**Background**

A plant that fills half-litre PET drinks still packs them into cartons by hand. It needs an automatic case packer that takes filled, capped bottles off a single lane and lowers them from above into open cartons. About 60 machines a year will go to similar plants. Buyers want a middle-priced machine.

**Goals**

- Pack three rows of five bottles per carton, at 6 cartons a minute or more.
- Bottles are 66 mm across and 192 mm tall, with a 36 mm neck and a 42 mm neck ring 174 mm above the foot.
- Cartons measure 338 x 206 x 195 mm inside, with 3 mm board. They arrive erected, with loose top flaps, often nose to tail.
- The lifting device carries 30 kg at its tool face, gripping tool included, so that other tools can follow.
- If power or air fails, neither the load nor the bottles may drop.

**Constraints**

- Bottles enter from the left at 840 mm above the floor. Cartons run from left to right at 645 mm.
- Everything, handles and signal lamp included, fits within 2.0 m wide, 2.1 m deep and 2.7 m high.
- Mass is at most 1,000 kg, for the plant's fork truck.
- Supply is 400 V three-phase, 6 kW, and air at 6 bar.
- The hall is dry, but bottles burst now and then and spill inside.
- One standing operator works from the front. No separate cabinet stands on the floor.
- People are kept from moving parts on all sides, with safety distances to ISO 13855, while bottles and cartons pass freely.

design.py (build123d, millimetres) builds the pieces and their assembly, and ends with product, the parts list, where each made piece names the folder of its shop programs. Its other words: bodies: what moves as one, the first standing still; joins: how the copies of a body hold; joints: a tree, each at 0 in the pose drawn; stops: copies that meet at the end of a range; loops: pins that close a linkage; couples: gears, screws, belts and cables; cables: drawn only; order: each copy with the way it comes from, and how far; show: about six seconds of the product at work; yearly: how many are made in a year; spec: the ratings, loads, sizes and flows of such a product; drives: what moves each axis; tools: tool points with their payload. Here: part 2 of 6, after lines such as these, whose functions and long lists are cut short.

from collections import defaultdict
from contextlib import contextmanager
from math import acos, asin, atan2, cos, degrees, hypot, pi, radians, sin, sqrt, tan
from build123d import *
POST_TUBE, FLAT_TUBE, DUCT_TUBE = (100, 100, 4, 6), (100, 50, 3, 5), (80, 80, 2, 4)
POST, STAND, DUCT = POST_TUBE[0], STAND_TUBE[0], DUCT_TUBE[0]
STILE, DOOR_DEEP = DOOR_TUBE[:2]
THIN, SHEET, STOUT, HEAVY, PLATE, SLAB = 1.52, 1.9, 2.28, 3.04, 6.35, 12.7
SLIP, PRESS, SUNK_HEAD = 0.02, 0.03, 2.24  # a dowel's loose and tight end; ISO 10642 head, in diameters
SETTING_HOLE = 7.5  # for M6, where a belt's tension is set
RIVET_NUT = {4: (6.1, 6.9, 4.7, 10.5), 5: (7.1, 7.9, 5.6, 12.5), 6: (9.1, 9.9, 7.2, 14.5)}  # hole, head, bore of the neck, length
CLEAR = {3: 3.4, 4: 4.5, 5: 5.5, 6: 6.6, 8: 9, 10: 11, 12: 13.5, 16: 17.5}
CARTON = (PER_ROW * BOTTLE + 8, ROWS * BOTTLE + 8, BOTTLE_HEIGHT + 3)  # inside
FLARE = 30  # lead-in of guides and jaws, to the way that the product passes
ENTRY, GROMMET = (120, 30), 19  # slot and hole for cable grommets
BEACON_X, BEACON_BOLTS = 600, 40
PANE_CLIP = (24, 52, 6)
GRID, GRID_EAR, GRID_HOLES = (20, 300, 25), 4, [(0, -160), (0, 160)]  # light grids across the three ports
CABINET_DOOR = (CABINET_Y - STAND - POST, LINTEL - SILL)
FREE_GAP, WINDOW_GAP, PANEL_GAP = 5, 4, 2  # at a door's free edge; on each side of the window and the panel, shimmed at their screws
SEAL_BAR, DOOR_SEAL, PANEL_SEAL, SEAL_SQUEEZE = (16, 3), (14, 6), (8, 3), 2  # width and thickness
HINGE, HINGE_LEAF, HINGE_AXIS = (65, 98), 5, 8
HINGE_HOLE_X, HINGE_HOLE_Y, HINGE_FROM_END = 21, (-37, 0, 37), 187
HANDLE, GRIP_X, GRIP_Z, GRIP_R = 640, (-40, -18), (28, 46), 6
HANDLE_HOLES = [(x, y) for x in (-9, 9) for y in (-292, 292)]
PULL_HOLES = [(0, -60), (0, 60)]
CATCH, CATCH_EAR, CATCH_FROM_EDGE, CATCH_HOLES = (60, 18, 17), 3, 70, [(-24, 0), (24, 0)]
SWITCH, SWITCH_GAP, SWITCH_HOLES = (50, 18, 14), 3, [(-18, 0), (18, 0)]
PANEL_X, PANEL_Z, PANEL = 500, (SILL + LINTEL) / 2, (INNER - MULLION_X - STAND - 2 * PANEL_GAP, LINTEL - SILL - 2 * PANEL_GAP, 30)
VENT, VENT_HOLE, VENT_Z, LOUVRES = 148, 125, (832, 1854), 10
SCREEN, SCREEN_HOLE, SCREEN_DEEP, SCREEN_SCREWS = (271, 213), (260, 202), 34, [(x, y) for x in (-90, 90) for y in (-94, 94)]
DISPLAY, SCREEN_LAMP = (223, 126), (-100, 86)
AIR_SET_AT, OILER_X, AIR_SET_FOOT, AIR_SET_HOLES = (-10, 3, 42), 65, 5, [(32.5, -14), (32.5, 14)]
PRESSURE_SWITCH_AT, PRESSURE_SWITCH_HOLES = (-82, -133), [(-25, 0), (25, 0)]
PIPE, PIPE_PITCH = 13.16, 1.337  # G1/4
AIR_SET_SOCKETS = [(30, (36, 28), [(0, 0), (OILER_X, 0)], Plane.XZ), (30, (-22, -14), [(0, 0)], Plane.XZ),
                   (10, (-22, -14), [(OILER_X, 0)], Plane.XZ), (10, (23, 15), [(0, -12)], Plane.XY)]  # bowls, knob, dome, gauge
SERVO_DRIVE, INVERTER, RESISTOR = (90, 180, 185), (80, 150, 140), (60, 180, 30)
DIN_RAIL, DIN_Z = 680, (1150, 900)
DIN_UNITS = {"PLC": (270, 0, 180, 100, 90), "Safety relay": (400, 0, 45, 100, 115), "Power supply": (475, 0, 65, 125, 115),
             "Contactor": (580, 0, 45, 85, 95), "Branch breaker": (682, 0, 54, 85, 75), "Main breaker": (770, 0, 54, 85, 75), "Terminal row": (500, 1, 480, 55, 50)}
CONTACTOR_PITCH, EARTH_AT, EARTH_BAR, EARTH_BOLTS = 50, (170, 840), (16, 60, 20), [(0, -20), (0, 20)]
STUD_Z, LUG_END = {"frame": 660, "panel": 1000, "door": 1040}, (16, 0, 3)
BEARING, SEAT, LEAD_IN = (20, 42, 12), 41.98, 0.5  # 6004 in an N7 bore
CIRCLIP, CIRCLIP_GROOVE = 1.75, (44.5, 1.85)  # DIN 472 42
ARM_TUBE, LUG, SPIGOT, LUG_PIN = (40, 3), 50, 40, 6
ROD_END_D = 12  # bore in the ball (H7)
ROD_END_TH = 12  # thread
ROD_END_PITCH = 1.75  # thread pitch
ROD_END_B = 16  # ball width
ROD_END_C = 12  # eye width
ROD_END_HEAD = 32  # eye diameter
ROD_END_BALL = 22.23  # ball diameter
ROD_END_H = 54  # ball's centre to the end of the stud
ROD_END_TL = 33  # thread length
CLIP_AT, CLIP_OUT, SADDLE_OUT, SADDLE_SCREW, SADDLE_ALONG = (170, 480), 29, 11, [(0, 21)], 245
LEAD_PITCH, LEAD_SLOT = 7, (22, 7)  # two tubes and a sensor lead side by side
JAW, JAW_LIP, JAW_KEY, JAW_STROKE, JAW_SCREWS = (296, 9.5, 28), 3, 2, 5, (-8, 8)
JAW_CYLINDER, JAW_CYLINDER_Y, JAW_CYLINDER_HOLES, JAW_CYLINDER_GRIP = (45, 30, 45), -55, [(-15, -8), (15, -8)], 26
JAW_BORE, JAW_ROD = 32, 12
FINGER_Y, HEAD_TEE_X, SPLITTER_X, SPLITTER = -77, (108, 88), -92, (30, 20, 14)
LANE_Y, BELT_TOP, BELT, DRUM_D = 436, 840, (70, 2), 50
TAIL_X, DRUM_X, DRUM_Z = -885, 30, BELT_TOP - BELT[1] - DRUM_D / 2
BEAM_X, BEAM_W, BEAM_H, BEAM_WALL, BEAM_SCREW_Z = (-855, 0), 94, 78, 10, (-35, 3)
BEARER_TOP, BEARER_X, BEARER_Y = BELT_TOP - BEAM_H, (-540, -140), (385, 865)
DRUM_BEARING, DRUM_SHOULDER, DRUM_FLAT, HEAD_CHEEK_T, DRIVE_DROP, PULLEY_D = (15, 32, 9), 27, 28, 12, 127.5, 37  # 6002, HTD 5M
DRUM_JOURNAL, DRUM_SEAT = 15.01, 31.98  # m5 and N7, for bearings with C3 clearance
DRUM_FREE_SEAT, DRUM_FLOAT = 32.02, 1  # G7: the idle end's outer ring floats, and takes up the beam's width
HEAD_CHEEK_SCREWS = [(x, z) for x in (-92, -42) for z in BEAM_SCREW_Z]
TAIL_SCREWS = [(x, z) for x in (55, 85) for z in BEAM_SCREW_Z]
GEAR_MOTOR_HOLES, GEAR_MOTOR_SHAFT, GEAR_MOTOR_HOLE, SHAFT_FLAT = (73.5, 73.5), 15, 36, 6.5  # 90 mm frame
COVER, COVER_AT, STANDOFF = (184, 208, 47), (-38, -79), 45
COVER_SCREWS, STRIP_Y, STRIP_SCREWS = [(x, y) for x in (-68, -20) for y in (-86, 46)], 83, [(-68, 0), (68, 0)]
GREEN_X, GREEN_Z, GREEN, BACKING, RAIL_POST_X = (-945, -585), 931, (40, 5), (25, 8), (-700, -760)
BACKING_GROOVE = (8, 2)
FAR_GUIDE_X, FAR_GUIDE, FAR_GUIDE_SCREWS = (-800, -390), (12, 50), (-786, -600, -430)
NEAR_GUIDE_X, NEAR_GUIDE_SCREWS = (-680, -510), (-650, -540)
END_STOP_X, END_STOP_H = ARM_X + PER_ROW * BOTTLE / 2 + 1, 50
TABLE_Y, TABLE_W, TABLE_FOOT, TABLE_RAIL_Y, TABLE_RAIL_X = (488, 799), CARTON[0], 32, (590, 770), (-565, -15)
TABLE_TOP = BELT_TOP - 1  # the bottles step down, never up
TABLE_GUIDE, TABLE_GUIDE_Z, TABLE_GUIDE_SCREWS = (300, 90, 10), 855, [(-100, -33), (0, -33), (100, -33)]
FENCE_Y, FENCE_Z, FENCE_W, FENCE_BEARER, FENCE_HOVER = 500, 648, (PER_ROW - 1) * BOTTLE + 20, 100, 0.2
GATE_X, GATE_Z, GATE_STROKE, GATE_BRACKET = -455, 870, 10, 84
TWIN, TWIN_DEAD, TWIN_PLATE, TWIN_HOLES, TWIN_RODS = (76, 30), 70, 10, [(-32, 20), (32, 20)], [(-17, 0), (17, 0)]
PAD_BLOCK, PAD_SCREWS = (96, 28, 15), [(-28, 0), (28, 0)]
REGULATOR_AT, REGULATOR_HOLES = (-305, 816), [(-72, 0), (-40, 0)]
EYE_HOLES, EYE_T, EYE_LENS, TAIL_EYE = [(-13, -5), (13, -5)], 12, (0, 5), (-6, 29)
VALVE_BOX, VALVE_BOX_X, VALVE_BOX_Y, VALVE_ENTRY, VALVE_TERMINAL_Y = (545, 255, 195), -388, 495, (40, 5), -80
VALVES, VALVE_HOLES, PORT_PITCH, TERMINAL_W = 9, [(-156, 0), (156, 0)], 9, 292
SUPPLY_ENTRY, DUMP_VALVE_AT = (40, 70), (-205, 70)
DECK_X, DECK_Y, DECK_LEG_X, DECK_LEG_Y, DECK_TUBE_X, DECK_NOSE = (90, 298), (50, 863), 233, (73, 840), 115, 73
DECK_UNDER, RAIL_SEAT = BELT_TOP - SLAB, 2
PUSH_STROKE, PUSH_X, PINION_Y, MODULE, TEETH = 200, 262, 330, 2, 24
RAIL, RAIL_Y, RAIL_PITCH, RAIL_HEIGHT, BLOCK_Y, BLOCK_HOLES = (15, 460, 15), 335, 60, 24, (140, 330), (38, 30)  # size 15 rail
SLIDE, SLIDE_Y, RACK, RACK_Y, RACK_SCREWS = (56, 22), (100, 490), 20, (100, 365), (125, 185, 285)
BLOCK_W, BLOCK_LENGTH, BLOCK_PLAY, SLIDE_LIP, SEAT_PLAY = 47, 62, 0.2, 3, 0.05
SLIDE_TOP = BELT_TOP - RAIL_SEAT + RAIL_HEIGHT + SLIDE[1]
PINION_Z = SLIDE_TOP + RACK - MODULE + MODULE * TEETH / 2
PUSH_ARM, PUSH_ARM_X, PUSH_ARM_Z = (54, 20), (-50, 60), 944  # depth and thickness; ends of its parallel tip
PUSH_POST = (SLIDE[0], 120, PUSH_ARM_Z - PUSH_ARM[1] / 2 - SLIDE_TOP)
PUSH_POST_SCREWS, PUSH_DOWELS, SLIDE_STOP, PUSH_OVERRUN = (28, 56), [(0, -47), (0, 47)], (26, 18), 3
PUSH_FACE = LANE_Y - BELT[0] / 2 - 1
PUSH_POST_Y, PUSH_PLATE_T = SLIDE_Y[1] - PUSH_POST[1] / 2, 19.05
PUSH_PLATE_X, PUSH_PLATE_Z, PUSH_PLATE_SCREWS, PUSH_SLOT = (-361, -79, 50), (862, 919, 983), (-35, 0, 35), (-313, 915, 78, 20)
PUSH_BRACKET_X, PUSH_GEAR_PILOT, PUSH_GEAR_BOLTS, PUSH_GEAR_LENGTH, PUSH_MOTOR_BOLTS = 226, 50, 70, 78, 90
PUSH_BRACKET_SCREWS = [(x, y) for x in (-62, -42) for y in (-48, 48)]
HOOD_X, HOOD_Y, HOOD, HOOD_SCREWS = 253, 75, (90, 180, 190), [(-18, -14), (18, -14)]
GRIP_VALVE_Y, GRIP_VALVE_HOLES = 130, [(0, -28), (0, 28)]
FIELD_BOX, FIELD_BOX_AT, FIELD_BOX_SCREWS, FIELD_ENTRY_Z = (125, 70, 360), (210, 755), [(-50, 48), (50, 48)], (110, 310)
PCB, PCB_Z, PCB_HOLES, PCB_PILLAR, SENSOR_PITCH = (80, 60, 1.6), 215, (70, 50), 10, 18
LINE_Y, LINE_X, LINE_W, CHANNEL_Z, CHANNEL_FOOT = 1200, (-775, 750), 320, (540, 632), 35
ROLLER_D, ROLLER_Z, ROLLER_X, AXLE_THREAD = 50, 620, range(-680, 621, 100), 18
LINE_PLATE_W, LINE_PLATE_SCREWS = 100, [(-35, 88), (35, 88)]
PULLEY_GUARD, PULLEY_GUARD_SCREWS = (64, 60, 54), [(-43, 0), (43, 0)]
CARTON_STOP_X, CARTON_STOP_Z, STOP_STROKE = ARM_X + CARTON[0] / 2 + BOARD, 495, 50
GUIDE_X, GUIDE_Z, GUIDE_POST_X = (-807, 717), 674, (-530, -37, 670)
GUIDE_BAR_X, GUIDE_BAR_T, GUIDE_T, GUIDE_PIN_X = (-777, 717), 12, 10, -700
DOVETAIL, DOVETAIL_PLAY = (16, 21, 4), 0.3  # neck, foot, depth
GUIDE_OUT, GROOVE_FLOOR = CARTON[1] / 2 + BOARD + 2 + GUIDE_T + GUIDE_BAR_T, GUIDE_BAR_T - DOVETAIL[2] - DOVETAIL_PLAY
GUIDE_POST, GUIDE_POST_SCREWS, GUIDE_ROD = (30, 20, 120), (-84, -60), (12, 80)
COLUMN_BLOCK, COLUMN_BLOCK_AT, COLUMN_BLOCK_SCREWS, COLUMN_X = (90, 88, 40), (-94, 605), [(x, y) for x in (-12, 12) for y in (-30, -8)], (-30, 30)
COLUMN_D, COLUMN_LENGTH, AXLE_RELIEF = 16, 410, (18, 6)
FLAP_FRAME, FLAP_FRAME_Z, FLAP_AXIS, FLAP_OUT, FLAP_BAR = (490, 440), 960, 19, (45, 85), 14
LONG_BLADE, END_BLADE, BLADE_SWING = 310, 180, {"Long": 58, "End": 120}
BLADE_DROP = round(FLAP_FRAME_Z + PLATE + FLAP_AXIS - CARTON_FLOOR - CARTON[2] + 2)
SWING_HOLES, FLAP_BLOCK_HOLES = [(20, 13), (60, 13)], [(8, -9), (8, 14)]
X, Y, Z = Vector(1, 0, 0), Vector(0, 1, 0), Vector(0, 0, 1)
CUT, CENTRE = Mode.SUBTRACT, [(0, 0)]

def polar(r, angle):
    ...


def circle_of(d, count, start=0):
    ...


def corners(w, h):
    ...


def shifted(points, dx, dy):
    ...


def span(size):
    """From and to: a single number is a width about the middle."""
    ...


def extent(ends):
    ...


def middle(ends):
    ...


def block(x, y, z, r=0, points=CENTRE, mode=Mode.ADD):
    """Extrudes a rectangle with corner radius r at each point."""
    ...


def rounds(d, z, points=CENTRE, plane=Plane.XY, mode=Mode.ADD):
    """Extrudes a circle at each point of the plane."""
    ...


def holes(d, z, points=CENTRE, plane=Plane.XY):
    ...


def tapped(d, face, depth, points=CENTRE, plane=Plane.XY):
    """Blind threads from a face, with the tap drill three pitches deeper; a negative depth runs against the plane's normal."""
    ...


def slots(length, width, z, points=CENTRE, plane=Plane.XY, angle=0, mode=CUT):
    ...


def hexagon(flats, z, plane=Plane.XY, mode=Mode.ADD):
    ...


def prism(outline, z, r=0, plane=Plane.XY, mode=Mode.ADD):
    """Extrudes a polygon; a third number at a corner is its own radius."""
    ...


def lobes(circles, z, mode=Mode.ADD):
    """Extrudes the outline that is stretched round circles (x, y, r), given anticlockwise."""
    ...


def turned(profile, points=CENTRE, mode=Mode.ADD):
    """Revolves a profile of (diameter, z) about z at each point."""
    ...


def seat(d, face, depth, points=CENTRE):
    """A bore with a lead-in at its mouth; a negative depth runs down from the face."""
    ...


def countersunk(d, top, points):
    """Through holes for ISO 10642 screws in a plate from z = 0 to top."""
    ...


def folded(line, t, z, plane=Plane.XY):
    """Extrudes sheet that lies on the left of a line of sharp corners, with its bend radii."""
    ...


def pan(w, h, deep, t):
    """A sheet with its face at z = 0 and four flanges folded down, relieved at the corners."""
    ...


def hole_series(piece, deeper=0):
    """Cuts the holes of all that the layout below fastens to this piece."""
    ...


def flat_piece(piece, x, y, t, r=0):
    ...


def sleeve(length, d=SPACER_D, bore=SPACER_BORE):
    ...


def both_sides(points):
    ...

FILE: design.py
def head_cheek_features(d, inner_face, depth):
    holes(DRUM_SHOULDER, (0, HEAD_CHEEK_T))
    seat(d, inner_face, depth)
    holes(CLEAR[6], (0, HEAD_CHEEK_T), HEAD_CHEEK_SCREWS)


def make_drive_cheek():
    through = (0, HEAD_CHEEK_T)
    with BuildPart() as plate:
        block(COVER[0] - 8, COVER[1] - 8, through, 5, [COVER_AT])
        head_cheek_features(DRUM_SEAT, 0, DRUM_BEARING[2])
        holes(GEAR_MOTOR_HOLE, through, [(0, -DRIVE_DROP)])
        holes(SETTING_HOLE, through, shifted(corners(*GEAR_MOTOR_HOLES), 0, -DRIVE_DROP))
        holes(4, through, shifted(COVER_SCREWS, *COVER_AT))
    return plate.part


def make_bearing_cheek():
    with BuildPart() as plate:
        block((-104, 26), (-47, 21), (0, HEAD_CHEEK_T), 5)
        head_cheek_features(DRUM_FREE_SEAT, HEAD_CHEEK_T, -DRUM_BEARING[2] - DRUM_FLOAT)
    return plate.part


def drum_profile():
    """From the idle end to the driven one."""
    journal, shoulder, face = DRUM_JOURNAL, BEAM_W / 2, BELT[0] / 2 + 1
    half = [(DRUM_D, face), (journal + 4, face), (journal + 4, shoulder), (journal, shoulder)]
    idle, driven = [half + [(journal, end - LEAD_IN), (journal - 2 * LEAD_IN, end)] for end in (shoulder + 11, shoulder + 44)]
    return [(d, -z) for d, z in idle[::-1]] + driven


def make_head_drum():
    profile = drum_profile()
    with BuildPart() as drum:
        turned([(0, profile[0][1]), *profile, (0, profile[-1][1])])
        block((SHAFT_FLAT, 10), 20, (profile[-1][1] - DRUM_FLAT, profile[-1][1]), mode=CUT)
    return drum.part


def make_tail_plate():
    """Slides on its slots to tension the belt."""
    with BuildPart() as plate:
        prism([(-32, -48), (105, -48), (105, 16), (20, 16), (20, 30), (-32, 30)], (0, PLATE), 3)
        holes(CLEAR[8], (0, PLATE))
        slots(18, CLEAR[6], (0, PLATE), TAIL_SCREWS)
        holes(3, (0, PLATE), shifted(EYE_HOLES, *TAIL_EYE))
    return plate.part


def make_drive_cover():
    with BuildPart() as cover:
        pan(*COVER, SHEET)
        holes(CLEAR[4], (-SHEET, 0), COVER_SCREWS)
        hole_series("Drive cover")
    return cover.part


def make_cover_strip():
    return flat_piece("Cover strip", 152, 16, SHEET, 3)


def make_bottle_rail():
    with BuildPart() as strip:
        block(extent(GREEN_X), GREEN[0], (0, GREEN[1]), 3)
        countersunk(5, GREEN[1], [(x - middle(GREEN_X), 0) for x in RAIL_POST_X])
    return strip.part


def make_bottle_rail_bar():
    (w, t), (groove, deep) = BACKING, BACKING_GROOVE
    half = [(groove / 2, deep), (groove / 2, 0), (w / 2, 0), (w / 2, t)]
    with BuildPart() as bar:
        prism(half + [(-y, z) for y, z in half[::-1]], extent(GREEN_X) - 36, plane=Plane.YZ)
        hole_series("Bottle rail bar")
    return bar.part


def make_rail_post():
    return flat_piece("Rail post", 30, (DRUM_Z + BEAM_SCREW_Z[0] - GREEN_Z - 12, 12), SLAB)


def lane_guide(piece, ends, screws):
    t, h = FAR_GUIDE
    with BuildPart() as guide:
        block(ends, t, (0, h))
        holes(CLEAR[5], (0, h), [(x, 0) for x in screws])
        hole_series(piece)
    return guide.part


def make_far_guide():
    return lane_guide("Far guide", FAR_GUIDE_X, FAR_GUIDE_SCREWS)


def make_near_guide():
    """Closes the lane between the green rail and the gate."""
    return lane_guide("Near guide", NEAR_GUIDE_X, NEAR_GUIDE_SCREWS)


def make_end_stop():
    """Bridges the belt; the eye for a row's first bottle looks through it."""
    with BuildPart() as stop:
        block(BEAM_W, (0, END_STOP_H), (0, SLAB))
        block(BELT[0] + 2, (0, 4), (0, SLAB), mode=CUT)
        block((BELT[0] / 2 + 1, BEAM_W / 2), (-BELT[1], 0), (0, SLAB))
        holes(13, (0, SLAB), [(0, END_STOP_H / 2 + 4)])
        holes(3, (0, SLAB), shifted(EYE_HOLES, 0, END_STOP_H / 2))
        holes(CLEAR[5], (-END_STOP_H, BELT[1]), [(x, SLAB / 2) for x in span(BEAM_W - BEAM_WALL)], Plane.XZ)
    return stop.part


def make_collating_table():
    w, foot = TABLE_W / 2, BEARER_TOP + DOOR_DEEP + SHEET - TABLE_TOP
    with BuildPart() as table:
        folded([(w + TABLE_FOOT, foot), (w, foot), (w, 0), (-w, 0), (-w, foot), (-w - TABLE_FOOT, foot)], SHEET, extent(TABLE_Y), Plane.XZ)
        block(2 * TABLE_FOOT + 16, 42, (2 * foot, 0), 2, [(x, -extent(TABLE_Y) / 2) for x in span(TABLE_W + 2 * TABLE_FOOT)], CUT)
        hole_series("Collating table")
    return table.part


def make_table_guide():
    """Flared at both ends, so that one piece serves both sides."""
    length, h, t = TABLE_GUIDE
    end, straight = length / 2, length / 2 - t / tan(radians(FLARE))
    with BuildPart() as guide:
        prism([(-straight, 0), (straight, 0), (end, t), (-end, t)], h, plane=Plane.XZ)
        hole_series("Table guide")
    return guide.part


def make_table_stop():
    """Welded across the table's top and down both its sides; 75 MPa under the pusher's peak force."""
    return flat_piece("Table stop", TABLE_W, (-TABLE_GUIDE[1] / 2, 60), PLATE, 4)


def make_row_fence():
    """Raised, its lip carries the far guide on behind the row; lowered, it lies on the belt's bed and the row slides over it."""
    lip, web = LANE_Y + BELT[0] / 2 + 2 - FENCE_Y, LANE_Y + BEAM_W / 2 + 1.5 - FENCE_Y
    h = BELT_TOP - BELT[1] + FENCE_HOVER - FENCE_Z - TWIN_DEAD - STOP_STROKE - TWIN_PLATE
    with BuildPart() as fence:
        folded([(lip, h), (web, h), (web, 0), (PAD_BLOCK[1] / 2, 0)], THIN, FENCE_W, Plane.YZ)
        holes(CLEAR[5], (0, THIN), PAD_SCREWS)
    return fence.part


def shelf(piece, drop, out):
    with BuildPart() as bracket:
        folded([(0, -drop), (0, 0), (-out, 0)], HEAVY, GATE_BRACKET, Plane.YZ)
        hole_series(piece)
    return bracket.part


def make_gate_bracket():
    return shelf("Gate bracket", 90, 100)


def make_clamp_bracket():
    return shelf("Clamp bracket", 122, 58)


def make_stop_pad():
    w, h, t = PAD_BLOCK
    with BuildPart() as pad:
        block(w, h, (0, t), 4)
        holes(CLEAR[5], (0, t), PAD_SCREWS)
        holes(10, (t - 7, t), PAD_SCREWS)
    return pad.part


def make_valve_box():
    """Back and ends, with lips for the cover."""
    w, deep = VALVE_BOX[0] / 2, VALVE_BOX[2] - SHEET
    with BuildPart() as box:
        folded([(30 - w, deep), (-w, deep), (-w, 0), (w, 0), (w, deep), (w - 30, deep)], SHEET, VALVE_BOX[1] - 9, Plane.XZ)
        slots(*ENTRY, (0, SHEET), [VALVE_ENTRY, SUPPLY_ENTRY])
        hole_series("Valve box")
    return box.part


def make_valve_box_cover():
    w, h, deep = VALVE_BOX
    with BuildPart() as cover:
        folded([(h / 2, 0), (h / 2, deep), (-h / 2, deep), (-h / 2, 0)], SHEET, w, Plane.YZ)
        hole_series("Valve box cover")
    return cover.part


# ---------------------------------------------------------------- row pusher

def make_pusher_deck():
    """Bolted to its stand, and shimmed flat there. The rail lies in a milled seat, whose walls take the pusher's moment."""
    with BuildPart() as deck:
        block(DECK_X, DECK_Y, (0, SLAB), 5)
        slots(RAIL[1] + RAIL[0] + 1, RAIL[0] + SEAT_PLAY, (SLAB - RAIL_SEAT, SLAB), [(PUSH_X, RAIL_Y)], angle=90)
        hole_series("Pusher deck", deeper=SLAB)  # all threads run through
    return deck.part


def make_pusher_bracket():
    axis = [(0, PINION_Z - BELT_TOP)]
    with BuildPart() as bracket:
        folded([(-75, 0), (PLATE, 0), (PLATE, axis[0][1] + 40)], PLATE, 118, Plane.XZ)
        holes(PUSH_GEAR_PILOT + 1.5, (0, PLATE), axis, Plane.YZ)
        holes(CLEAR[6], (0, PLATE), shifted(circle_of(PUSH_GEAR_BOLTS, 4, 45), *axis[0]), Plane.YZ)  # wide for M5, to set the backlash
        holes(CLEAR[6], (0, PLATE), PUSH_BRACKET_SCREWS)
    return bracket.part


def rack_screws():
    return [(0, y) for y in RACK_SCREWS]


def make_pusher_slide():
    """Both blocks lie between its lips; at the drive's peak force each takes 7 kN sideways."""
    w, t = SLIDE
    with BuildPart() as slide:
        block(w, SLIDE_Y, (-SLIDE_LIP, t))
        block(BLOCK_W + BLOCK_PLAY, SLIDE_Y, (-SLIDE_LIP, 0), mode=CUT)
        holes(CLEAR[5], (0, t), [p for y in BLOCK_Y for p in shifted(corners(*BLOCK_HOLES), 0, y)])
        holes(CLEAR[6], (0, t), rack_screws())
        holes(11, (0, t / 2), rack_screws())
        holes(10 + SLIP, (0, t), shifted(PUSH_DOWELS, 0, PUSH_POST_Y))
        holes(8, (0, t), shifted(corners(*PUSH_POST_SCREWS), 0, PUSH_POST_Y))
    return slide.part


def make_pusher_post():
    """Two dowels stand out of both its faces and lead the arm's moment into the slide."""
    w, d, h = PUSH_POST
    with BuildPart() as post:
        block(w, d, (0, h))
        holes(CLEAR[8], (0, h), corners(*PUSH_POST_SCREWS))
        holes(10 - PRESS, (0, h), PUSH_DOWELS)
    return post.part


def make_pusher_arm():
    """Lies flat and deepens toward the post, at the origin; 130 MPa at its screw holes under the drive's peak force of 2750 N."""
    (deep, t), (tip, knee) = PUSH_ARM, [x - PUSH_X for x in PUSH_ARM_X]
    side, end, face = PUSH_POST[0] / 2, PUSH_POST[1] / 2, PUSH_FACE - PUSH_POST_Y
    with BuildPart() as arm:
        prism([(tip, face), (-side, face, 9), (-side, -end), (side, -end), (side, end), (-side, end, 20), (knee, face + deep, 20), (tip, face + deep)], (0, t), 3)
        holes(CLEAR[8], (0, t), corners(*PUSH_POST_SCREWS))
        holes(10 + SLIP, (0, t), PUSH_DOWELS)
        hole_series("Pusher arm")
    return arm.part


def make_pusher_plate():
    """Its step passes over the end stop and the table's guide."""
    (x0, x1, x2), (z0, z1, z2) = PUSH_PLATE_X, [z - PUSH_ARM_Z for z in PUSH_PLATE_Z]
    with BuildPart() as plate:
        prism([(x0, z0), (x1, z0), (x1, z1, 10), (x2, z1), (x2, z2), (x0, z2)], (0, PUSH_PLATE_T), 3)
        slots(*PUSH_SLOT[2:], (0, PUSH_PLATE_T), [(PUSH_SLOT[0], PUSH_SLOT[1] - PUSH_ARM_Z)], angle=90)
        tapped(8, 0, 13, [(x, 0) for x in PUSH_PLATE_SCREWS])
    return plate.part


def make_pusher_hood():
    w, deep, h = HOOD
    with BuildPart() as hood:
        folded([(deep, h), (0, h), (0, HEAVY), (-23, HEAVY)], HEAVY, w, Plane.YZ)
        holes(CLEAR[5], (0, HEAVY), HOOD_SCREWS)
        hole_series("Pusher hood")
    return hood.part


def make_hood_leg():
    """Straddles the slide."""
    w, _, h = HOOD
    with BuildPart() as leg:
        block(w, (0, h - HEAVY), (0, HEAVY))
        block(SLIDE[0] + 6, 2 * (SLIDE_TOP + RACK + 6 - BELT_TOP), (0, HEAVY), 4, [(PUSH_X - HOOD_X, 0)], CUT)
    return leg.part


def make_field_box():
    """Foot, back and top; it carries the sensor board."""
    w, d, h = FIELD_BOX
    with BuildPart() as back:
        folded([(d / 2 + 30, SHEET), (d / 2, SHEET), (d / 2, h), (-d / 2 - 3, h)], SHEET, w + 6, Plane.YZ)
        hole_series("Field box")
    return back.part


def make_field_box_cover():
    w, d, h = FIELD_BOX
    side = [(w / 2, -d / 2), (w / 2, d / 2 - SHEET), (w / 2 - 21, d / 2 - SHEET)]
    with BuildPart() as cover:
        folded([(-x, y) for x, y in side[::-1]] + side, SHEET, (5, h - 6))
        folded([(-d / 2, 20), (-d / 2, SHEET), (-d / 2 - 24, SHEET)], SHEET, w - 10, Plane.YZ)
        folded([(22 - d / 2, h - SHEET), (-d / 2, h - SHEET), (-d / 2, h - 20)], SHEET, w - 16, Plane.YZ)
        hole_series("Field box cover")
    return cover.part


def make_sensor_board():
    with BuildPart() as board:
        block(*PCB[:2], (0, PCB[2]))
        holes(3.2, (0, PCB[2]), corners(*PCB_HOLES))
    return board.part


# ---------------------------------------------------------------- carton line

def channel(piece, side):
    """The web's outer face lies at y = 0, and the foot points to that side."""
    line = [(0, extent(CHANNEL_Z)), (0, HEAVY), (side * CHANNEL_FOOT, HEAVY)]
    with BuildPart() as rail:
        folded(line[::-side], HEAVY, LINE_X, Plane.YZ)
        holes(CLEAR[8], 2 * HEAVY, [(x, ROLLER_Z - CHANNEL_Z[0]) for x in ROLLER_X], Plane.XZ)
        hole_series(piece)
    return rail.part


def make_front_channel():
    return channel("Front channel", -1)


def make_rear_channel():
    return channel("Rear channel", 1)


def make_line_motor_plate():
    with BuildPart() as plate:
        block(LINE_PLATE_W, (-50, 102), (0, PLATE), 5)
        holes(GEAR_MOTOR_HOLE, (0, PLATE))
        holes(CLEAR[6], (0, PLATE), corners(*GEAR_MOTOR_HOLES))
        holes(6, (0, PLATE), LINE_PLATE_SCREWS)
        holes(4, (0, PLATE), PULLEY_GUARD_SCREWS)
    return plate.part


def make_pulley_guard():
    """Keeps a hand out of the line belt's nip."""
    w, h, deep = PULLEY_GUARD
    side = [(LINE_PLATE_W / 2, THIN), (w / 2, THIN), (w / 2, deep)]
    with BuildPart() as guard:
        folded(side + [(-x, z) for x, z in side[::-1]], THIN, h, Plane.XZ)
        folded([(0, deep), (-h / 2 - 5, deep), (-h / 2 - 5, 1)], THIN, w - 8, Plane.YZ)
        holes(CLEAR[4], (0, THIN), PULLEY_GUARD_SCREWS)
    return guard.part


def make_carton_rail():
    """A wear profile with a flared nose. Its dovetail slides in the bar and one screw holds it, so that it is free to grow."""
    neck, foot, deep = DOVETAIL
    half = [(foot / 2, 0), (neck / 2, deep), (GREEN[0] / 2, deep), (GREEN[0] / 2, deep + GUIDE_T)]
    with BuildPart() as strip:
        prism(half + [(-y, z) for y, z in half[::-1]], GUIDE_X, plane=Plane.YZ)
        split(bisect_by=Plane((GUIDE_X[0], 0, 0), z_dir=(sin(radians(FLARE)), 0, -cos(radians(FLARE)))))
        countersunk(5, deep + GUIDE_T, [(GUIDE_PIN_X, 0)])
    return strip.part


def make_carton_rail_bar():
    neck, foot = [width / 2 + DOVETAIL_PLAY for width in DOVETAIL[:2]]
    half = [(GREEN[0] / 2, 0), (GREEN[0] / 2, GUIDE_BAR_T), (neck, GUIDE_BAR_T), (foot, GROOVE_FLOOR)]
    with BuildPart() as bar:
        prism(half + [(-y, z) for y, z in half[::-1]], GUIDE_BAR_X, plane=Plane.YZ)
        countersunk(5, GROOVE_FLOOR, [(x, 0) for x in GUIDE_POST_X])
        holes(5, (0, GROOVE_FLOOR), [(GUIDE_PIN_X, 0)])
        hole_series("Carton rail bar")
    return bar.part


def make_guide_post():
    """The rod passes through it at the origin; a knob clamps it from above."""
    w, t, h = GUIDE_POST
    with BuildPart() as post:
        block(w, (20 - h, 20), (0, t))
        holes(GUIDE_ROD[0] + 0.2, (0, t))
        holes(6, (-20, 0), [(0, t / 2)], Plane.XZ)
        holes(CLEAR[6], (0, t), [(0, y) for y in GUIDE_POST_SCREWS])
    return post.part


def make_guide_rod():
    with BuildPart() as rod:
        rounds(GUIDE_ROD[0], (0, GUIDE_ROD[1]))
        tapped(5, 0, 12)
    return rod.part


def make_column_block():
    w, h, t = COLUMN_BLOCK
    with BuildPart() as clamp:
        block(w, h, (0, t))
        block(w, AXLE_RELIEF[0], (0, AXLE_RELIEF[1]), points=[(0, ROLLER_Z - COLUMN_BLOCK_AT[1])], mode=CUT)  # clears the axles' screws
        holes(COLUMN_D + 0.5, h, [(x, t / 2) for x in COLUMN_X], Plane.XZ)
        holes(CLEAR[6], (0, t), COLUMN_BLOCK_SCREWS)
        holes(8, (t / 2, t), [(x, 0) for x in COLUMN_X])
    return clamp.part


def make_column():
    with BuildPart() as column:
        rounds(COLUMN_D, (-COLUMN_LENGTH, 0))
        tapped(8, 0, -16)
    return column.part


def make_flap_frame():
    with BuildPart() as ring:
        block(*FLAP_FRAME, (0, PLATE), 10)
        block(*[side + 2 * out - 42 for side, out in zip(CARTON, FLAP_OUT)], (0, PLATE), 8, mode=CUT)
        hole_series("Flap frame")
    return ring.part


def blade_screws(length):
    return [(x, 0) for x in span(length - 70)]


def blade(length, knee, out):
    """Turns about x; lowered, it reaches just inside the carton's rim, toward -y."""
    top = FLAP_BAR / 2 + THIN
    with BuildPart() as sheet:
        folded([(FLAP_BAR / 2, top), (-knee, top), (-out - 2, -BLADE_DROP)], THIN, length, Plane.YZ)
        holes(CLEAR[4], (0, top), blade_screws(length))
    return sheet.part


def make_long_blade():
    return blade(LONG_BLADE, 12, FLAP_OUT[1])


def make_end_blade():
    return blade(END_BLADE, 30, FLAP_OUT[0])


def blade_bar(length):
    """Takes the rotary cylinder's shaft at +x, and a pivot pin at -x."""
    with BuildPart() as bar:
        block(length, FLAP_BAR, FLAP_BAR)
        holes(4, FLAP_BAR, blade_screws(length))
        holes(6, (length / 2 - 18, length / 2), plane=Plane.YZ)
        holes(6 - PRESS, (-length / 2, 15 - length / 2), plane=Plane.YZ)
        holes(4, (-FLAP_BAR / 2, 0), [(length / 2 - 8, 0)], Plane.XZ)
    return bar.part


def make_long_bar():
    return blade_bar(LONG_BLADE)


def make_end_bar():
    return blade_bar(END_BLADE)


def make_flap_bearing():
    with BuildPart() as bearing:
        block((0, 16), (-16, 22), (-FLAP_AXIS, 11))
        holes(6.2, (0, 16), plane=Plane.YZ)
        holes(CLEAR[4], (-FLAP_AXIS, 11), FLAP_BLOCK_HOLES)
    return bearing.part


# ---------------------------------------------------------------- bought: fasteners and bearings

def make_screw(kind, d, length):
    key = {3: 2.5, 4: 3, 5: 4, 6: 5, 8: 6, 10: 8, 12: 10, 16: 14}[d]
    shank = [(0, -length), (d - 1, -length), (d, 0.5 - length)]
    if kind == "Cap":
        head = {3: 5.5, 4: 7, 5: 8.5, 6: 10, 8: 13, 10: 16, 12: 18, 16: 24}[d]
        top = [(d, 0), (head, 0), (head, 0.9 * d), (head - 0.2 * d, d), (0, d)]
    elif kind == "Button":
        head, key = {4: 7.6, 5: 9.5, 6: 10.5, 8: 14}[d], {4: 2.5, 5: 3, 6: 4, 8: 5}[d]
        top = [(d, 0), (head, 0), (head, 0.1 * d), (0.8 * head, 0.36 * d), (0.48 * head, 0.55 * d), (0, 0.55 * d)]
    elif kind == "Flange":
        top, key = [(d, 0), (2.35 * d, 0), (2.35 * d, 0.2 * d), (1.8 * d, 0.2 * d), (1.4 * d, 0.42 * d), (0.9 * d, 0.55 * d), (0, 0.55 * d)], key - 0.5
    elif kind == "Sunk":
        top, key = [(d, -0.62 * d), (SUNK_HEAD * d, 0), (0, 0)], key - 1
    else:
        top, key = [(d, 0), (0, 0)], d / 2
    with BuildPart() as screw:
        turned(shank + top)
        hexagon(key, (top[-1][1] - 0.42 * d, top[-1][1]), mode=CUT)
    return screw.part


def nut(d, flats, h, collar=0):
    with BuildPart() as body:
        hexagon(flats, (0, h))
        if collar:
            turned([(0, h), (0.94 * flats, h), (0.8 * flats, h + collar), (0, h + collar)])
        holes(d, (0, h + collar))
    return body.part


def make_pin_nut():
    return nut(16, 24, 14.8, 4.8)


def make_foot_nut():
    return nut(20, 30, 18)


def make_earth_nut():
    return nut(5, 8, 4.7)


def make_board_nut():
    return nut(3, 5.5, 2.4)


def make_rivet_nut(d, length):  # the collar that folds out behind the wall is left off
    hole, head, neck, _ = RIVET_NUT[d]
    with BuildPart() as insert:
        turned([(neck, 0), (head, 0), (hole, (hole - head) / 2), (hole, -length), (d, -length), (d, d + 0.5 - length), (neck, d + 0.5 - length)])
    return insert.part


def make_earth_stud():
    with BuildPart() as stud:
        turned([(0, 0), (13, 0), (13, 1), (5, 1), (5, 12), (0, 12)])
    return stud.part


def make_earth_lug():
    end, _, rise = LUG_END
    with BuildPart() as lug:
        lobes([(0, 0, 5), (9, 0, 2.5)], (0, 1))
        rounds(5.6, (8, end), [(0, rise)], Plane.YZ)
        holes(5.3, (0, 1))
    return lug.part


def make_jam_nut():
    return nut(12, 18, 6)


def make_dowel(d, length):
    with BuildPart() as dowel:
        rounds(d, (0, length))
        chamfer(dowel.edges().filter_by(GeomType.CIRCLE), d / 10)
    return dowel.part


def make_pivot_bearing_outer():
    return sleeve(BEARING[2], BEARING[1], 27.2)


def make_pivot_bearing_inner():
    return sleeve(BEARING[2], 27, BEARING[0])


def make_bore_circlip():
    d = CIRCLIP_GROOVE[0]
    with BuildPart() as ring:
        rounds(d, (0, CIRCLIP))
        holes(d - 6.6, (0, CIRCLIP), [(0, -0.8)])
        rounds(5.6, (0, CIRCLIP), lugs := [(x, -18.4) for x in span(12.6)])
        block(7.1, (-d, 0), (0, CIRCLIP), mode=CUT)
        holes(2.5, (0, CIRCLIP), lugs)
    return ring.part


def make_drum_bearing_outer():
    return sleeve(DRUM_BEARING[2], DRUM_BEARING[1], 20.6)


def make_drum_bearing_inner():
    return sleeve(DRUM_BEARING[2], 20.4, DRUM_BEARING[0])


def make_rod_end_body():
    with BuildPart() as body:
        with Locations(Location((0, 0, 0), (90, 0, 0))):
            Cylinder(ROD_END_HEAD / 2, ROD_END_C)
        fillet(body.edges().filter_by(GeomType.CIRCLE), ROD_END_C * 0.15)
        with BuildSketch(Plane.XZ):  # half of the neck and stud, turned about z
            with BuildLine():
                Polyline((0, -ROD_END_BALL / 4 - ROD_END_HEAD / 4), (ROD_END_TH * 0.58, -ROD_END_BALL / 4 - ROD_END_HEAD / 4), (ROD_END_TH * 0.56, -ROD_END_HEAD / 2 - ROD_END_PITCH), (ROD_END_TH / 2, ROD_END_TL - ROD_END_H), (ROD_END_TH / 2, ROD_END_PITCH - ROD_END_H), (ROD_END_TH / 2 - ROD_END_PITCH * 0.7, -ROD_END_H), (0, -ROD_END_H), close=True)
            make_face()
        revolve(axis=Axis.Z)
        with Locations(Location((0, ROD_END_C / 2, 0), (90, 0, 0)), Location((0, -ROD_END_C / 2, 0), (90, 0, 0))):
            Cylinder(ROD_END_BALL * 0.35 + ROD_END_HEAD * 0.15, ROD_END_C * 0.1, mode=Mode.SUBTRACT)  # the race lies a little below the eye's faces
        Sphere(ROD_END_BALL / 2 + 0.03, mode=Mode.SUBTRACT)
    return body.part


def make_rod_end_ball():
    with BuildPart() as ball:
        Sphere(ROD_END_BALL / 2)
        Box(ROD_END_BALL, ROD_END_B, ROD_END_BALL, mode=Mode.INTERSECT)
        with Locations(Location((0, 0, 0), (90, 0, 0))):
            Cylinder(ROD_END_D / 2, ROD_END_B, mode=Mode.SUBTRACT)
    return ball.part


def standoff(d, flats, length):
    with BuildPart() as pillar:
        hexagon(flats, (0, length))
        rounds(d, (-2 * d, 0))
        holes(d, (length - 2.5 * d, length))
    return pillar.part


def make_cover_standoff():
    return standoff(4, 7, STANDOFF)


def make_board_standoff():
    return standoff(3, 5.5, PCB_PILLAR)


def make_clamp_knob():
    with BuildPart() as knob:
        turned([(0, 0), (6, 0), (6, 18), (14, 18), (14, 24), (30, 26), (30, 34), (0, 36)])
        holes(9, (20, 40), circle_of(33, 6))
    return knob.part


# ---------------------------------------------------------------- bought: frame and doors

def make_levelling_foot():
    with BuildPart() as foot:
        turned([(0, 0), (80, 0), (80, 6), (72, 12), (40, 24), (26, 27), (20, 27), (20, 135), (0, 135)])
        hexagon(24, (27, 40))
    return foot.part


def hinge_leaf(side, knuckles, gaps):
    """One leaf toward side x, with its knuckles along y."""
    w, h = HINGE
    block(tuple(sorted((side * 0.5, side * w / 2))), h, (0, HINGE_LEAF), 5)
    for ends in gaps:
        block(13, ends, (0, HINGE_LEAF), mode=CUT)
    for ends in knuckles:
        rounds(12, ends, [(0, HINGE_AXIS)], Plane.XZ)
    countersunk(5, HINGE_LEAF, [(side * HINGE_HOLE_X, y) for y in HINGE_HOLE_Y])


def make_hinge_fixed_leaf():
    end = HINGE[1] / 2
    with BuildPart() as leaf:
        hinge_leaf(-1, [(-end, -20), (20, end)], [(-20, 20)])
        rounds(6, HINGE[1], [(0, HINGE_AXIS)], Plane.XZ)
    return leaf.part


def make_hinge_moving_leaf():
    end = HINGE[1] / 2
    with BuildPart() as leaf:
        hinge_leaf(1, [(-19.9, 19.9)], [(-end, -19.9), (19.9, end)])
        holes(6.1, HINGE[1], [(0, HINGE_AXIS)], Plane.XZ)
    return leaf.part


def make_door_handle():
    """Its bar is cranked away from the door's free edge."""
    half = HANDLE / 2
    with BuildPart() as handle:
        block(GRIP_X, HANDLE, GRIP_Z)
        fillet(handle.edges(), GRIP_R)
        for side in (-1, 1):
            prism([(18, 0), (18, 10), (-19, 43, 2), (-38, 43, 2), (-38, 30), (-18, 0)], tuple(sorted((side * (half - 16), side * (half - 2)))), plane=Plane.XZ)
        block(36, 42, (0, 8), 5, [(0, y) for y in span(HANDLE - 42)])
        holes(CLEAR[5], (0, 8), HANDLE_HOLES)
    return handle.part

def make_door_pull():
    with BuildPart() as pull:
        prism([(-70, 0), (-50, 0), (-50, 28, 8), (50, 28, 8), (50, 0), (70, 0), (70, 42, 12), (-70, 42, 12)], 20, plane=Plane.YZ)
        holes(CLEAR[5], (0, 42), PULL_HOLES)
        holes(11, (8, 42), PULL_HOLES)
    return pull.part


def make_door_catch():
    """Set on its slots until the poles meet the door's steel."""
    with BuildPart() as catch:
        block(*CATCH[:2], (0, CATCH_EAR), 3)
        block(35, CATCH[1], (0, CATCH[2]))
        slots(6, 3.5, (0, CATCH_EAR), CATCH_HOLES, angle=90)
    return catch.part


def make_pane_clip():
    with BuildPart() as clip:
        block(*PANE_CLIP[:2], (0, PANE_CLIP[2]), 4)
        holes(CLEAR[4], (0, PANE_CLIP[2]))
    return clip.part


def make_door_switch():
    with BuildPart() as switch:
        block(*SWITCH[:2], (0, SWITCH[2]), 2)
        holes(CLEAR[4], (0, SWITCH[2]), SWITCH_HOLES)
    return switch.part


def grid_bar(height):
    with BuildPart() as bar:
        block(GRID[0], GRID[1] + 36, (0, GRID_EAR), 3)
        block(*GRID[:2], (GRID_EAR, height))
        holes(CLEAR[3], (0, GRID_EAR), GRID_HOLES)
    return bar.part


def make_light_grid():
    return grid_bar(GRID[2])


def make_grid_mirror():
    return grid_bar(2 * GRID_EAR)


def make_lock_body():
    with BuildPart() as lock:
        turned([(14.1, 4), (26, 4), (28, 0), (22, 0), (22, -STAND), (14.1, -STAND)])
    return lock.part


def make_lock_spindle():
    with BuildPart() as spindle:
        turned([(0, -STAND - 0.2), (14, -STAND - 0.2), (14, 4.1), (20, 4.1), (20, 7), (0, 7)])
        block(8, 8, (7, 14))
        holes(6, (-STAND - 0.2, 14 - STAND))
    return spindle.part


def make_lock_tongue():
    """Its ramps draw the door onto its seal."""
    with BuildPart() as tongue:
        block((-10, 45), 18, (-4, 0), 4)
        for side in (-1, 1):
            prism([(side * 2, 0), (side * 9, -3), (side * 9, 0)][::side], (16, 45), plane=Plane.YZ, mode=CUT)
        holes(CLEAR[6], (-4, 0))
    return tongue.part


def make_lock_nut():
    return nut(22, 27, 5)


def oblong_plug():
    w, h = ENTRY
    slots(w + 12, h + 12, (0, 3), mode=Mode.ADD)
    slots(w, h, (-STOUT, 0), mode=Mode.ADD)
    slots(w + 4, h + 4, (-STOUT - 2, -STOUT), mode=Mode.ADD)


def make_cable_grommet():
    with BuildPart() as grommet:
        oblong_plug()
        slots(ENTRY[0] - 5, ENTRY[1] - 5, (-6, 3))
    return grommet.part


def entry_plate(piece):
    """A closed membrane that grips each lead where it is pushed through."""
    with BuildPart() as plate:
        oblong_plug()
        hole_series(piece)
    return plate.part


def make_top_entry():
    return entry_plate("Top entry")


def make_middle_entry():
    return entry_plate("Middle entry")


def make_floor_entry():
    return entry_plate("Floor entry")


def make_door_seal():
    wide, thick = DOOR_SEAL
    with BuildPart() as seal:
        block(*[side - 2 for side in CABINET_DOOR], (0, thick))
        block(*[side - 2 - 2 * wide for side in CABINET_DOOR], (0, thick), mode=CUT)
    return seal.part


def make_panel_seal():
    wide, thick = PANEL_SEAL
    with BuildPart() as seal:
        block(*[side + 2 * thick for side in PANEL[:2]], (-wide, 0), thick)
        block(*PANEL[:2], (-wide, 0), mode=CUT)
    return seal.part


def slotted_shim(t):
    with BuildPart() as shim:
        block((-5, 15), 20, (0, t), 2)
        slots(20 + CLEAR[5], CLEAR[5], (0, t), [(-10, 0)])
    return shim.part


def make_panel_shim():
    return slotted_shim(PANEL_GAP)


def make_window_shim():
    return slotted_shim(WINDOW_GAP)


def grommet_ring(wall, bore=14):
    with BuildPart() as ring:
        turned([(GROMMET + d, z) for d, z in ((0, 0), (5, 0), (4, 2), (bore - GROMMET, 2), (bore - GROMMET, -wall - 2), (-1, -wall - 2), (1.5, -wall), (0, -wall))])
    return ring.part


def make_round_grommet():
    return grommet_ring(2)


def make_main_grommet():
    return grommet_ring(2, 12)


def make_branch_grommet():
    return grommet_ring(2, 6)


def make_lintel_grommet():
    return grommet_ring(POST_TUBE[2])


def make_supply_gland():
    with BuildPart() as gland:
        hexagon(30, (0, 22))
        rounds(25, (-10, 0))
        holes(14.4, (-10, 22))
    return gland.part


def make_gland_nut():
    return nut(25, 30, 5)


def make_beacon_base():
    with BuildPart() as base:
        turned([(0, 0), (54, 0), (54, 14), (26, 14), (24, 54), (36, 60), (42, 90), (42, 152), (38, 152), (38, 160), (0, 160)])
        hexagon(18, (160, 312))  # the LED column
        block(6, (-30, -14), (58, 112), mode=CUT)
        holes(CLEAR[4], (0, 14), circle_of(BEACON_BOLTS, 3, 90))
    return base.part


def make_beacon_lens():
    with BuildPart() as lens:
        rounds(42, (152, 330))
        fillet(lens.faces().sort_by(Axis.Z)[-1].edges(), 14)
        holes(38, (152, 316))
    return lens.part


# ---------------------------------------------------------------- bought: control panel and cabinet

def make_vent():
    """Louvred filter grille that snaps into the panel."""
    pitch, inner = 12, VENT_HOLE - 0.4
    with BuildPart() as vent:
        block(VENT, VENT, (0, 5), 4)
        block(inner, inner, (-16, 0), 3)
        block(inner - 4, inner - 4, (-13, 5), mode=CUT)
        holes(114, (-16, 0))
        for k in range(LOUVRES + 1):
            y = VENT / 2 - 1 - k * pitch
            prism([(y, 3), (y - 3, 12), (y - 7, 12), (y - 4, 3)], VENT - 2, plane=Plane.YZ)
            if y + 6 < inner / 2:
                prism([(y, 3), (y - 4, 3), (y + 3, -9), (y + 6, -9)], inner - 2, plane=Plane.YZ)
        block(VENT - 2, (1 - VENT / 2, 15 - VENT / 2), (3, 12))
        block(3, VENT - 4, (2, 8))
        block(1.4, 16, (-SHEET - 2, -SHEET - 0.05), points=both_sides([(inner / 2, 0)]))
        rounds(10, (-16, -5), corners(105, 105))
        holes(4, (-16, -5), corners(105, 105))
    return vent.part


def make_cabinet_fan():
    with BuildPart() as fan:
        block(120, 120, (-25, 0), 6)
        holes(114, (-25, 0))
        rounds(44, (-25, -2))
        for angle in (45, 135):
            slots(120, 7, (-25, -22), angle=angle, mode=Mode.ADD)
        with Locations((0, 0, -11)), PolarLocations(36, 7):
            Box(36, 24, 1.5, rotation=(40, 0, 0))
        holes(CLEAR[4], (-25, 0), corners(105, 105))
    return fan.part


def make_touch_screen():
    with BuildPart() as screen:
        block(*SCREEN, (0, 6), 7)
        block(SCREEN_HOLE[0] - 1, SCREEN_HOLE[1] - 1, (-SCREEN_DEEP, 0), 3)
        block(SCREEN[0] - 6, 148, (5, 6), mode=CUT)
        holes(4, (5, 6), [SCREEN_LAMP])
        holes(4, (-SCREEN_DEEP, 10 - SCREEN_DEEP), SCREEN_SCREWS)
    return screen.part


def make_screen_glass():
    with BuildPart() as glass:
        block(SCREEN[0] - 6, 148, (5, 6))
        block(*DISPLAY, (5.7, 6), mode=CUT)
    return glass.part


def make_screen_clamp():
    with BuildPart() as clamp:
        block(*SCREEN, (-SCREEN_DEEP - 3, -SHEET), 4)
        block(*SCREEN_HOLE, (-SCREEN_DEEP, 0), 3, mode=CUT)
        block(SCREEN_HOLE[0], SCREEN_HOLE[1] - 26, (-SCREEN_DEEP - 3, 0), 3, mode=CUT)
        holes(CLEAR[4], (-SCREEN_DEEP - 3, 0), SCREEN_SCREWS)
    return clamp.part


def make_push_button():
    with BuildPart() as button:
        turned([(0, -18), (22, -18), (22, 0), (29, 0), (29, 7), (27, 9), (23, 9), (23, 12), (20, 13), (0, 13)])
    return button.part


def make_emergency_stop():
    with BuildPart() as button:
        turned([(0, -18), (22, -18), (22, 0), (29, 0), (29, 11), (22, 11), (22, 19), (40, 21), (40, 29), (34, 33), (18, 35), (0, 35.5)])
    return button.part


def make_contact_block():
    with BuildPart() as contacts:
        rounds(30, (-10, 0))
        block(28, 36, (-48, -10), 3)
        holes(22, (-19, 0))
    return contacts.part


def make_isolator_plate():
    with BuildPart() as plate:
        block(68, 68, (0, 9), 5)
        rounds(22, (-18, 0))
        rounds(8, (9, 21))
    return plate.part


def make_isolator_knob():
    with BuildPart() as knob:
        turned([(0, 9), (56, 9), (54, 22), (0, 24)])
        slots(58, 14, (18, 38), mode=Mode.ADD)
        holes(8, (9, 21))
    return knob.part


def make_isolator_block():
    with BuildPart() as contacts:
        block(56, 64, (-66, 0), 6)
        holes(22, (-19, 0))
    return contacts.part


def wall_unit(size, fins):
    """A drive or resistor on a flange with two ears, with a heat sink along one side."""
    w, h, deep = size
    with BuildPart() as unit:
        block(w, h + 32, (0, 3), 3)
        block(w, h, (3, deep), 3)
        block(3, h, (8, 0.6 * deep), points=[(6 - w / 2 + 5 * k, 0) for k in range(fins)], mode=CUT)
        block(w - 30, 22, (deep - 1, deep), points=[(0, h / 2 - 24)], mode=CUT)
        if deep > 100:
            block(14, 44, (deep, deep + 12), 1, corners(w - 36, 52)[::2] + [(0, 22)])
    return unit.part


def ears(size):
    return [(0, y) for y in span(size[1] + 18)]


def drive_unit(size, fins=3):
    with BuildPart() as unit:
        add(wall_unit(size, fins))
        holes(CLEAR[5], (0, 3), ears(size))
    return unit.part


def make_arm_servo_drive():
    return drive_unit(SERVO_DRIVE)


def make_pusher_servo_drive():
    return drive_unit(SERVO_DRIVE, 2)


def make_inverter():
    return drive_unit(INVERTER)


def make_braking_resistor():
    return drive_unit(RESISTOR, 2)


def make_din_rail():  # EN 60715, 35 x 7.5
    with BuildPart() as rail:
        block(DIN_RAIL, 27, (0, 7.5))
        block(DIN_RAIL, 35, (6.5, 7.5))
        block(DIN_RAIL, 25, (1, 7.5), mode=CUT)
        hole_series("DIN rail")
    return rail.part


def rail_unit(piece, pitch):
    """Clips on the rail; a screw terminal at each pitch along both shoulders."""
    w, h, deep = DIN_UNITS[piece][2:]
    count = int(w // pitch)
    with BuildPart() as unit:
        block(w, h, (1, deep - 12))
        block(w, h - 30, (deep - 12, deep))
        block(w, 33.8, (0, 7.5), mode=CUT)
        block(w, 35, (6.5, 7.5), mode=CUT)
        block(w, 1.5, (0, 24), points=both_sides([(0, 20)]), mode=CUT)  # frees the two latches
        holes(5, (deep - 17, deep), [((k - (count - 1) / 2) * pitch, y) for k in range(count) for y in span(h - 15)])
    return unit.part


def make_plc():
    return rail_unit("PLC", 10)


def make_safety_relay():
    return rail_unit("Safety relay", 9)


def make_power_supply():
    return rail_unit("Power supply", 13)


def make_contactor():
    return rail_unit("Contactor", 11)


def make_main_breaker():
    return rail_unit("Main breaker", 18)


def make_branch_breaker():
    return rail_unit("Branch breaker", 18)


def make_terminal_row():
    return rail_unit("Terminal row", 12)


def make_earth_bar():
    with BuildPart() as bar:
        block(*EARTH_BAR[:2], (0, EARTH_BAR[2]))
        holes(CLEAR[5], (0, EARTH_BAR[2]), EARTH_BOLTS)
    return bar.part


def make_photo_eye():
    with BuildPart() as eye:
        block(40, 22, (0, EYE_T), 2)
        holes(9, (0, 1), [EYE_LENS])
        holes(CLEAR[3], (0, EYE_T), EYE_HOLES)
    return eye.part


def make_sensor_splitter():
    w, d, h = SPLITTER
    with BuildPart() as splitter:
        block((7 - w, 7), d, (0, h), 3)
        rounds(12, (h, h + 10), [(-w / 2, 0)])
        holes(CLEAR[4], (0, h))
    return splitter.part


# ---------------------------------------------------------------- bought: air

def make_air_set_body():
    """Filter-regulator at the origin and lubricator beside it, on their wall bracket."""
    with BuildPart() as unit:
        block(48, (-36, 22), 46, 5, [(0, 0), (OILER_X, 0)])
        block((24, OILER_X - 24), 44, (-AIR_SET_AT[2], 20))
        holes(CLEAR[4], 100, AIR_SET_HOLES)
        holes(9, (AIR_SET_FOOT - AIR_SET_AT[2], 20), AIR_SET_HOLES)
        holes(8, (-24, OILER_X + 24), plane=Plane.YZ)
        for ends in ((-24, -12), (OILER_X + 12, OILER_X + 24)):
            holes(PIPE, ends, plane=Plane.YZ)
        for d, ends, points, plane in AIR_SET_SOCKETS:
            holes(d, tuple(sorted(ends)), points, plane)
    return unit.part


def make_air_set_face():
    with BuildPart() as face:
        block(34, (-28, 16), (23, 25), 3)
    return face.part


def make_regulator_knob():
    with BuildPart() as knob:
        turned([(0, -7), (30, -7), (30, 0), (48, 0), (48, 12), (38, 14), (35, 62), (30, 65), (0, 65)])
        holes(4, (30, 65), circle_of(38, 10))
    return knob.part


def make_air_bowl():
    with BuildPart() as bowl:
        rounds(40, (0, 92))
        fillet(bowl.faces().sort_by(Axis.Z)[-1].edges(), 11)
        rounds(30, (-7, 0))
        holes(7, (10, 76), circle_of(42, 4, 45))
        holes(25, (-7, 84))
        holes(10, (84, 92))
    return bowl.part


def make_air_set_cap():
    with BuildPart() as cap:
        turned([(0, -7), (10, -7), (10, 0), (17, 0), (17, 15), (11, 21), (0, 21)])
    return cap.part


def make_air_gauge():
    with BuildPart() as gauge:
        turned([(0, -7), (10, -7), (10, 0), (36, 0), (36, 14), (32, 14), (32, 12), (0, 12)])
        for angle in range(-45, 226, 45):
            slots(4, 0.8, (11.6, 12), [polar(13, angle)], angle=angle)
        slots(16, 1.6, (12, 13), [polar(4, 30)], angle=30, mode=Mode.ADD)
    return gauge.part


def make_slide_valve():
    with BuildPart() as valve:
        turned([(8, -9), (PIPE, -9), (PIPE, 0), (18, 0), (18, 18), (27, 18), (27, 25), (24, 27), (24, 45), (27, 47), (27, 54), (19, 54), (19, 62), (PIPE, 62), (PIPE, 50), (8, 50)])
    return valve.part


def push_in_ports(ways):
    """Sockets for 12 mm tube, from the origin."""
    for way in ways:
        rounds(19, (0, 24), plane=Plane((0, 0, 0), z_dir=way))
    for way in ways:
        holes(8, (-4, 24), plane=Plane((0, 0, 0), z_dir=way))
        holes(12, (10, 24), plane=Plane((0, 0, 0), z_dir=way))


def make_air_elbow():
    with BuildPart() as elbow:
        block(20, 20, 20, 4)
        hexagon(17, (-24, -10))
        rounds(PIPE, (-33, -24))
        push_in_ports([X])
        holes(7, (-33, 0))
    return elbow.part


def make_air_tee():
    with BuildPart() as tee:
        block(20, 20, 20, 4)
        push_in_ports([X, -X, Y])
    return tee.part


def make_air_reducer():
    with BuildPart() as reducer:
        turned([(6, -14), (12, -14), (12, 0), (14, 0), (14, 4), (6, 4)])
    return reducer.part


def make_air_tube():
    return sleeve(86, 12, 8)


def make_pressure_switch():
    with BuildPart() as switch:
        block(62, 40, (0, 3), 3)
        block(38, 40, (3, 44), 3)
        block(24, 14, (43, 44), points=[(0, 3)], mode=CUT)
        rounds(5, (44, 45), [(x, -12) for x in (-9, 0, 9)])
        holes(CLEAR[4], (0, 3), PRESSURE_SWITCH_HOLES)
    return switch.part


def make_pressure_display():
    with BuildPart() as display:
        block(24, 14, (43, 44), points=[(0, 3)])
    return display.part


def make_valve_terminal():
    with BuildPart() as terminal:
        block(TERMINAL_W + 36, 30, (0, 6), 3)
        block(TERMINAL_W, 50, (0, 70), 2)
        block(20, 62, (70, 105), 2, [(16 + 24 * k - TERMINAL_W / 2, 0) for k in range(VALVES)])
        block((TERMINAL_W / 2 - 66, TERMINAL_W / 2 - 4), 62, (70, 95), 2)  # fieldbus node and inputs
        holes(CLEAR[4], (0, 6), VALVE_HOLES)
    return terminal.part


def make_dump_valve():
    with BuildPart() as valve:
        block(50, 70, (0, 6), 3)
        block(50, 40, (6, 70), 3)
        block(30, 30, (70, 105), 3)
        rounds(20, (-55, -25), [(0, 35)], Plane.YZ)  # silencer
        holes(CLEAR[4], (0, 6), GRIP_VALVE_HOLES)
    return valve.part


def make_gripper_valve():
    with BuildPart() as valve:
        block(50, 70, (0, 6), 3)
        block(44, 36, (6, 62), 3)
        block(56, 30, (62, 92), 3)
        rounds(24, (-38, -22), [(0, 32)], Plane.YZ)
        holes(CLEAR[4], (0, 6), GRIP_VALVE_HOLES)
    return valve.part


def make_gripper_valve_coil():
    with BuildPart() as coil:
        block((-12, 28), 28, (92, 122), 4)
    return coil.part


def make_gate_regulator():
    with BuildPart() as regulator:
        block((-95, 20), 32, (0, 24), 3)
        holes(CLEAR[4], (0, 24), REGULATOR_HOLES)
        holes(10, (16, 24))
    return regulator.part


def make_gate_regulator_knob():
    with BuildPart() as knob:
        turned([(0, -7), (10, -7), (10, 0), (34, 0), (34, 22), (22, 22), (22, 16), (0, 16)])
    return knob.part


def twin_body(stroke):
    """Rods along z; the rear face, with its two caps, lies at z = 0."""
    length = TWIN_DEAD + stroke
    with BuildPart() as body:
        block(*TWIN, (0, length), 2)
        turned([(8, 0), (23, 0), (23, 2), (8, 2)], TWIN_RODS, CUT)
        holes(25, (34, 44 + stroke), TWIN_RODS)
        holes(12.1, (34, length), TWIN_RODS)
        holes(CLEAR[5], TWIN[1], TWIN_HOLES, Plane.XZ)
    return body.part


def twin_rods(stroke):
    """Pistons, rods and end plate, drawn in."""
    length = TWIN_DEAD + stroke
    with BuildPart() as rods:
        block(TWIN[0], PAD_BLOCK[1], (length + 1, length + TWIN_PLATE), 2)
        rounds(12, (34, length + 1), TWIN_RODS)
        rounds(24.9, (34, 44), TWIN_RODS)
        holes(5, (length, length + TWIN_PLATE), PAD_SCREWS)
    return rods.part


def make_gate_cylinder():
    return twin_body(GATE_STROKE)


def make_gate_rods():
    return twin_rods(GATE_STROKE)


def make_stop_cylinder():
    return twin_body(STOP_STROKE)


def make_stop_rods():
    return twin_rods(STOP_STROKE)


def make_jaw_cylinder():
    w, length, h = JAW_CYLINDER
    with BuildPart() as body:
        block(w, length, (0, h), 2)
        holes(JAW_BORE, (-JAW_STROKE - 4, 2), [(0, h / 2)], Plane.XZ)
        holes(JAW_ROD + 0.1, (0, length), [(0, h / 2)], Plane.XZ)
        holes(CLEAR[4], (0, h), JAW_CYLINDER_HOLES)
        holes(8, (JAW_CYLINDER_GRIP, h), JAW_CYLINDER_HOLES)
    return body.part


def make_jaw_piston():
    axis, tip = [(0, JAW_CYLINDER[2] / 2)], JAW_CYLINDER_Y - FINGER_Y
    with BuildPart() as piston:
        rounds(JAW_BORE - 0.1, (-4, 2), axis, Plane.XZ)
        rounds(JAW_ROD, (0, tip), axis, Plane.XZ)
        holes(5, (tip - 11, tip), axis, Plane.XZ)
    return piston.part


def make_head_tee():
    with BuildPart() as tee:
        turned([(0, -8), (5, -8), (5, 0), (13, 0), (13, 32), (0, 32)])
        rounds(11, 36, [(0, 16)], Plane.XZ)
    return tee.part


def make_swing_cylinder():
    with BuildPart() as body:
        block((3, 75), (-16, 22), (-FLAP_AXIS, 15), 3)
        holes(6.1, (0, 30), plane=Plane.YZ)
        holes(18.2, (24.9, 55.1), plane=Plane.YZ)
        holes(CLEAR[5], 40, SWING_HOLES)
    return body.part


def make_swing_shaft():
    with BuildPart() as shaft:
        rounds(5.98, (-16, 25), plane=Plane.YZ)
        rounds(18, (25, 55), plane=Plane.YZ)
        block((-16, -1), (2.5, 4), 6, mode=CUT)
    return shaft.part


def make_hose_clamp():
    with BuildPart() as clamp:
        lobes([(0, 0, ARM_TUBE[0] / 2 + 4), (CLIP_OUT, 0, 14)], 14)
        holes(ARM_TUBE[0], 14)
        slots(*LEAD_SLOT, 14, [(CLIP_OUT, 0)], angle=90)
    return clamp.part
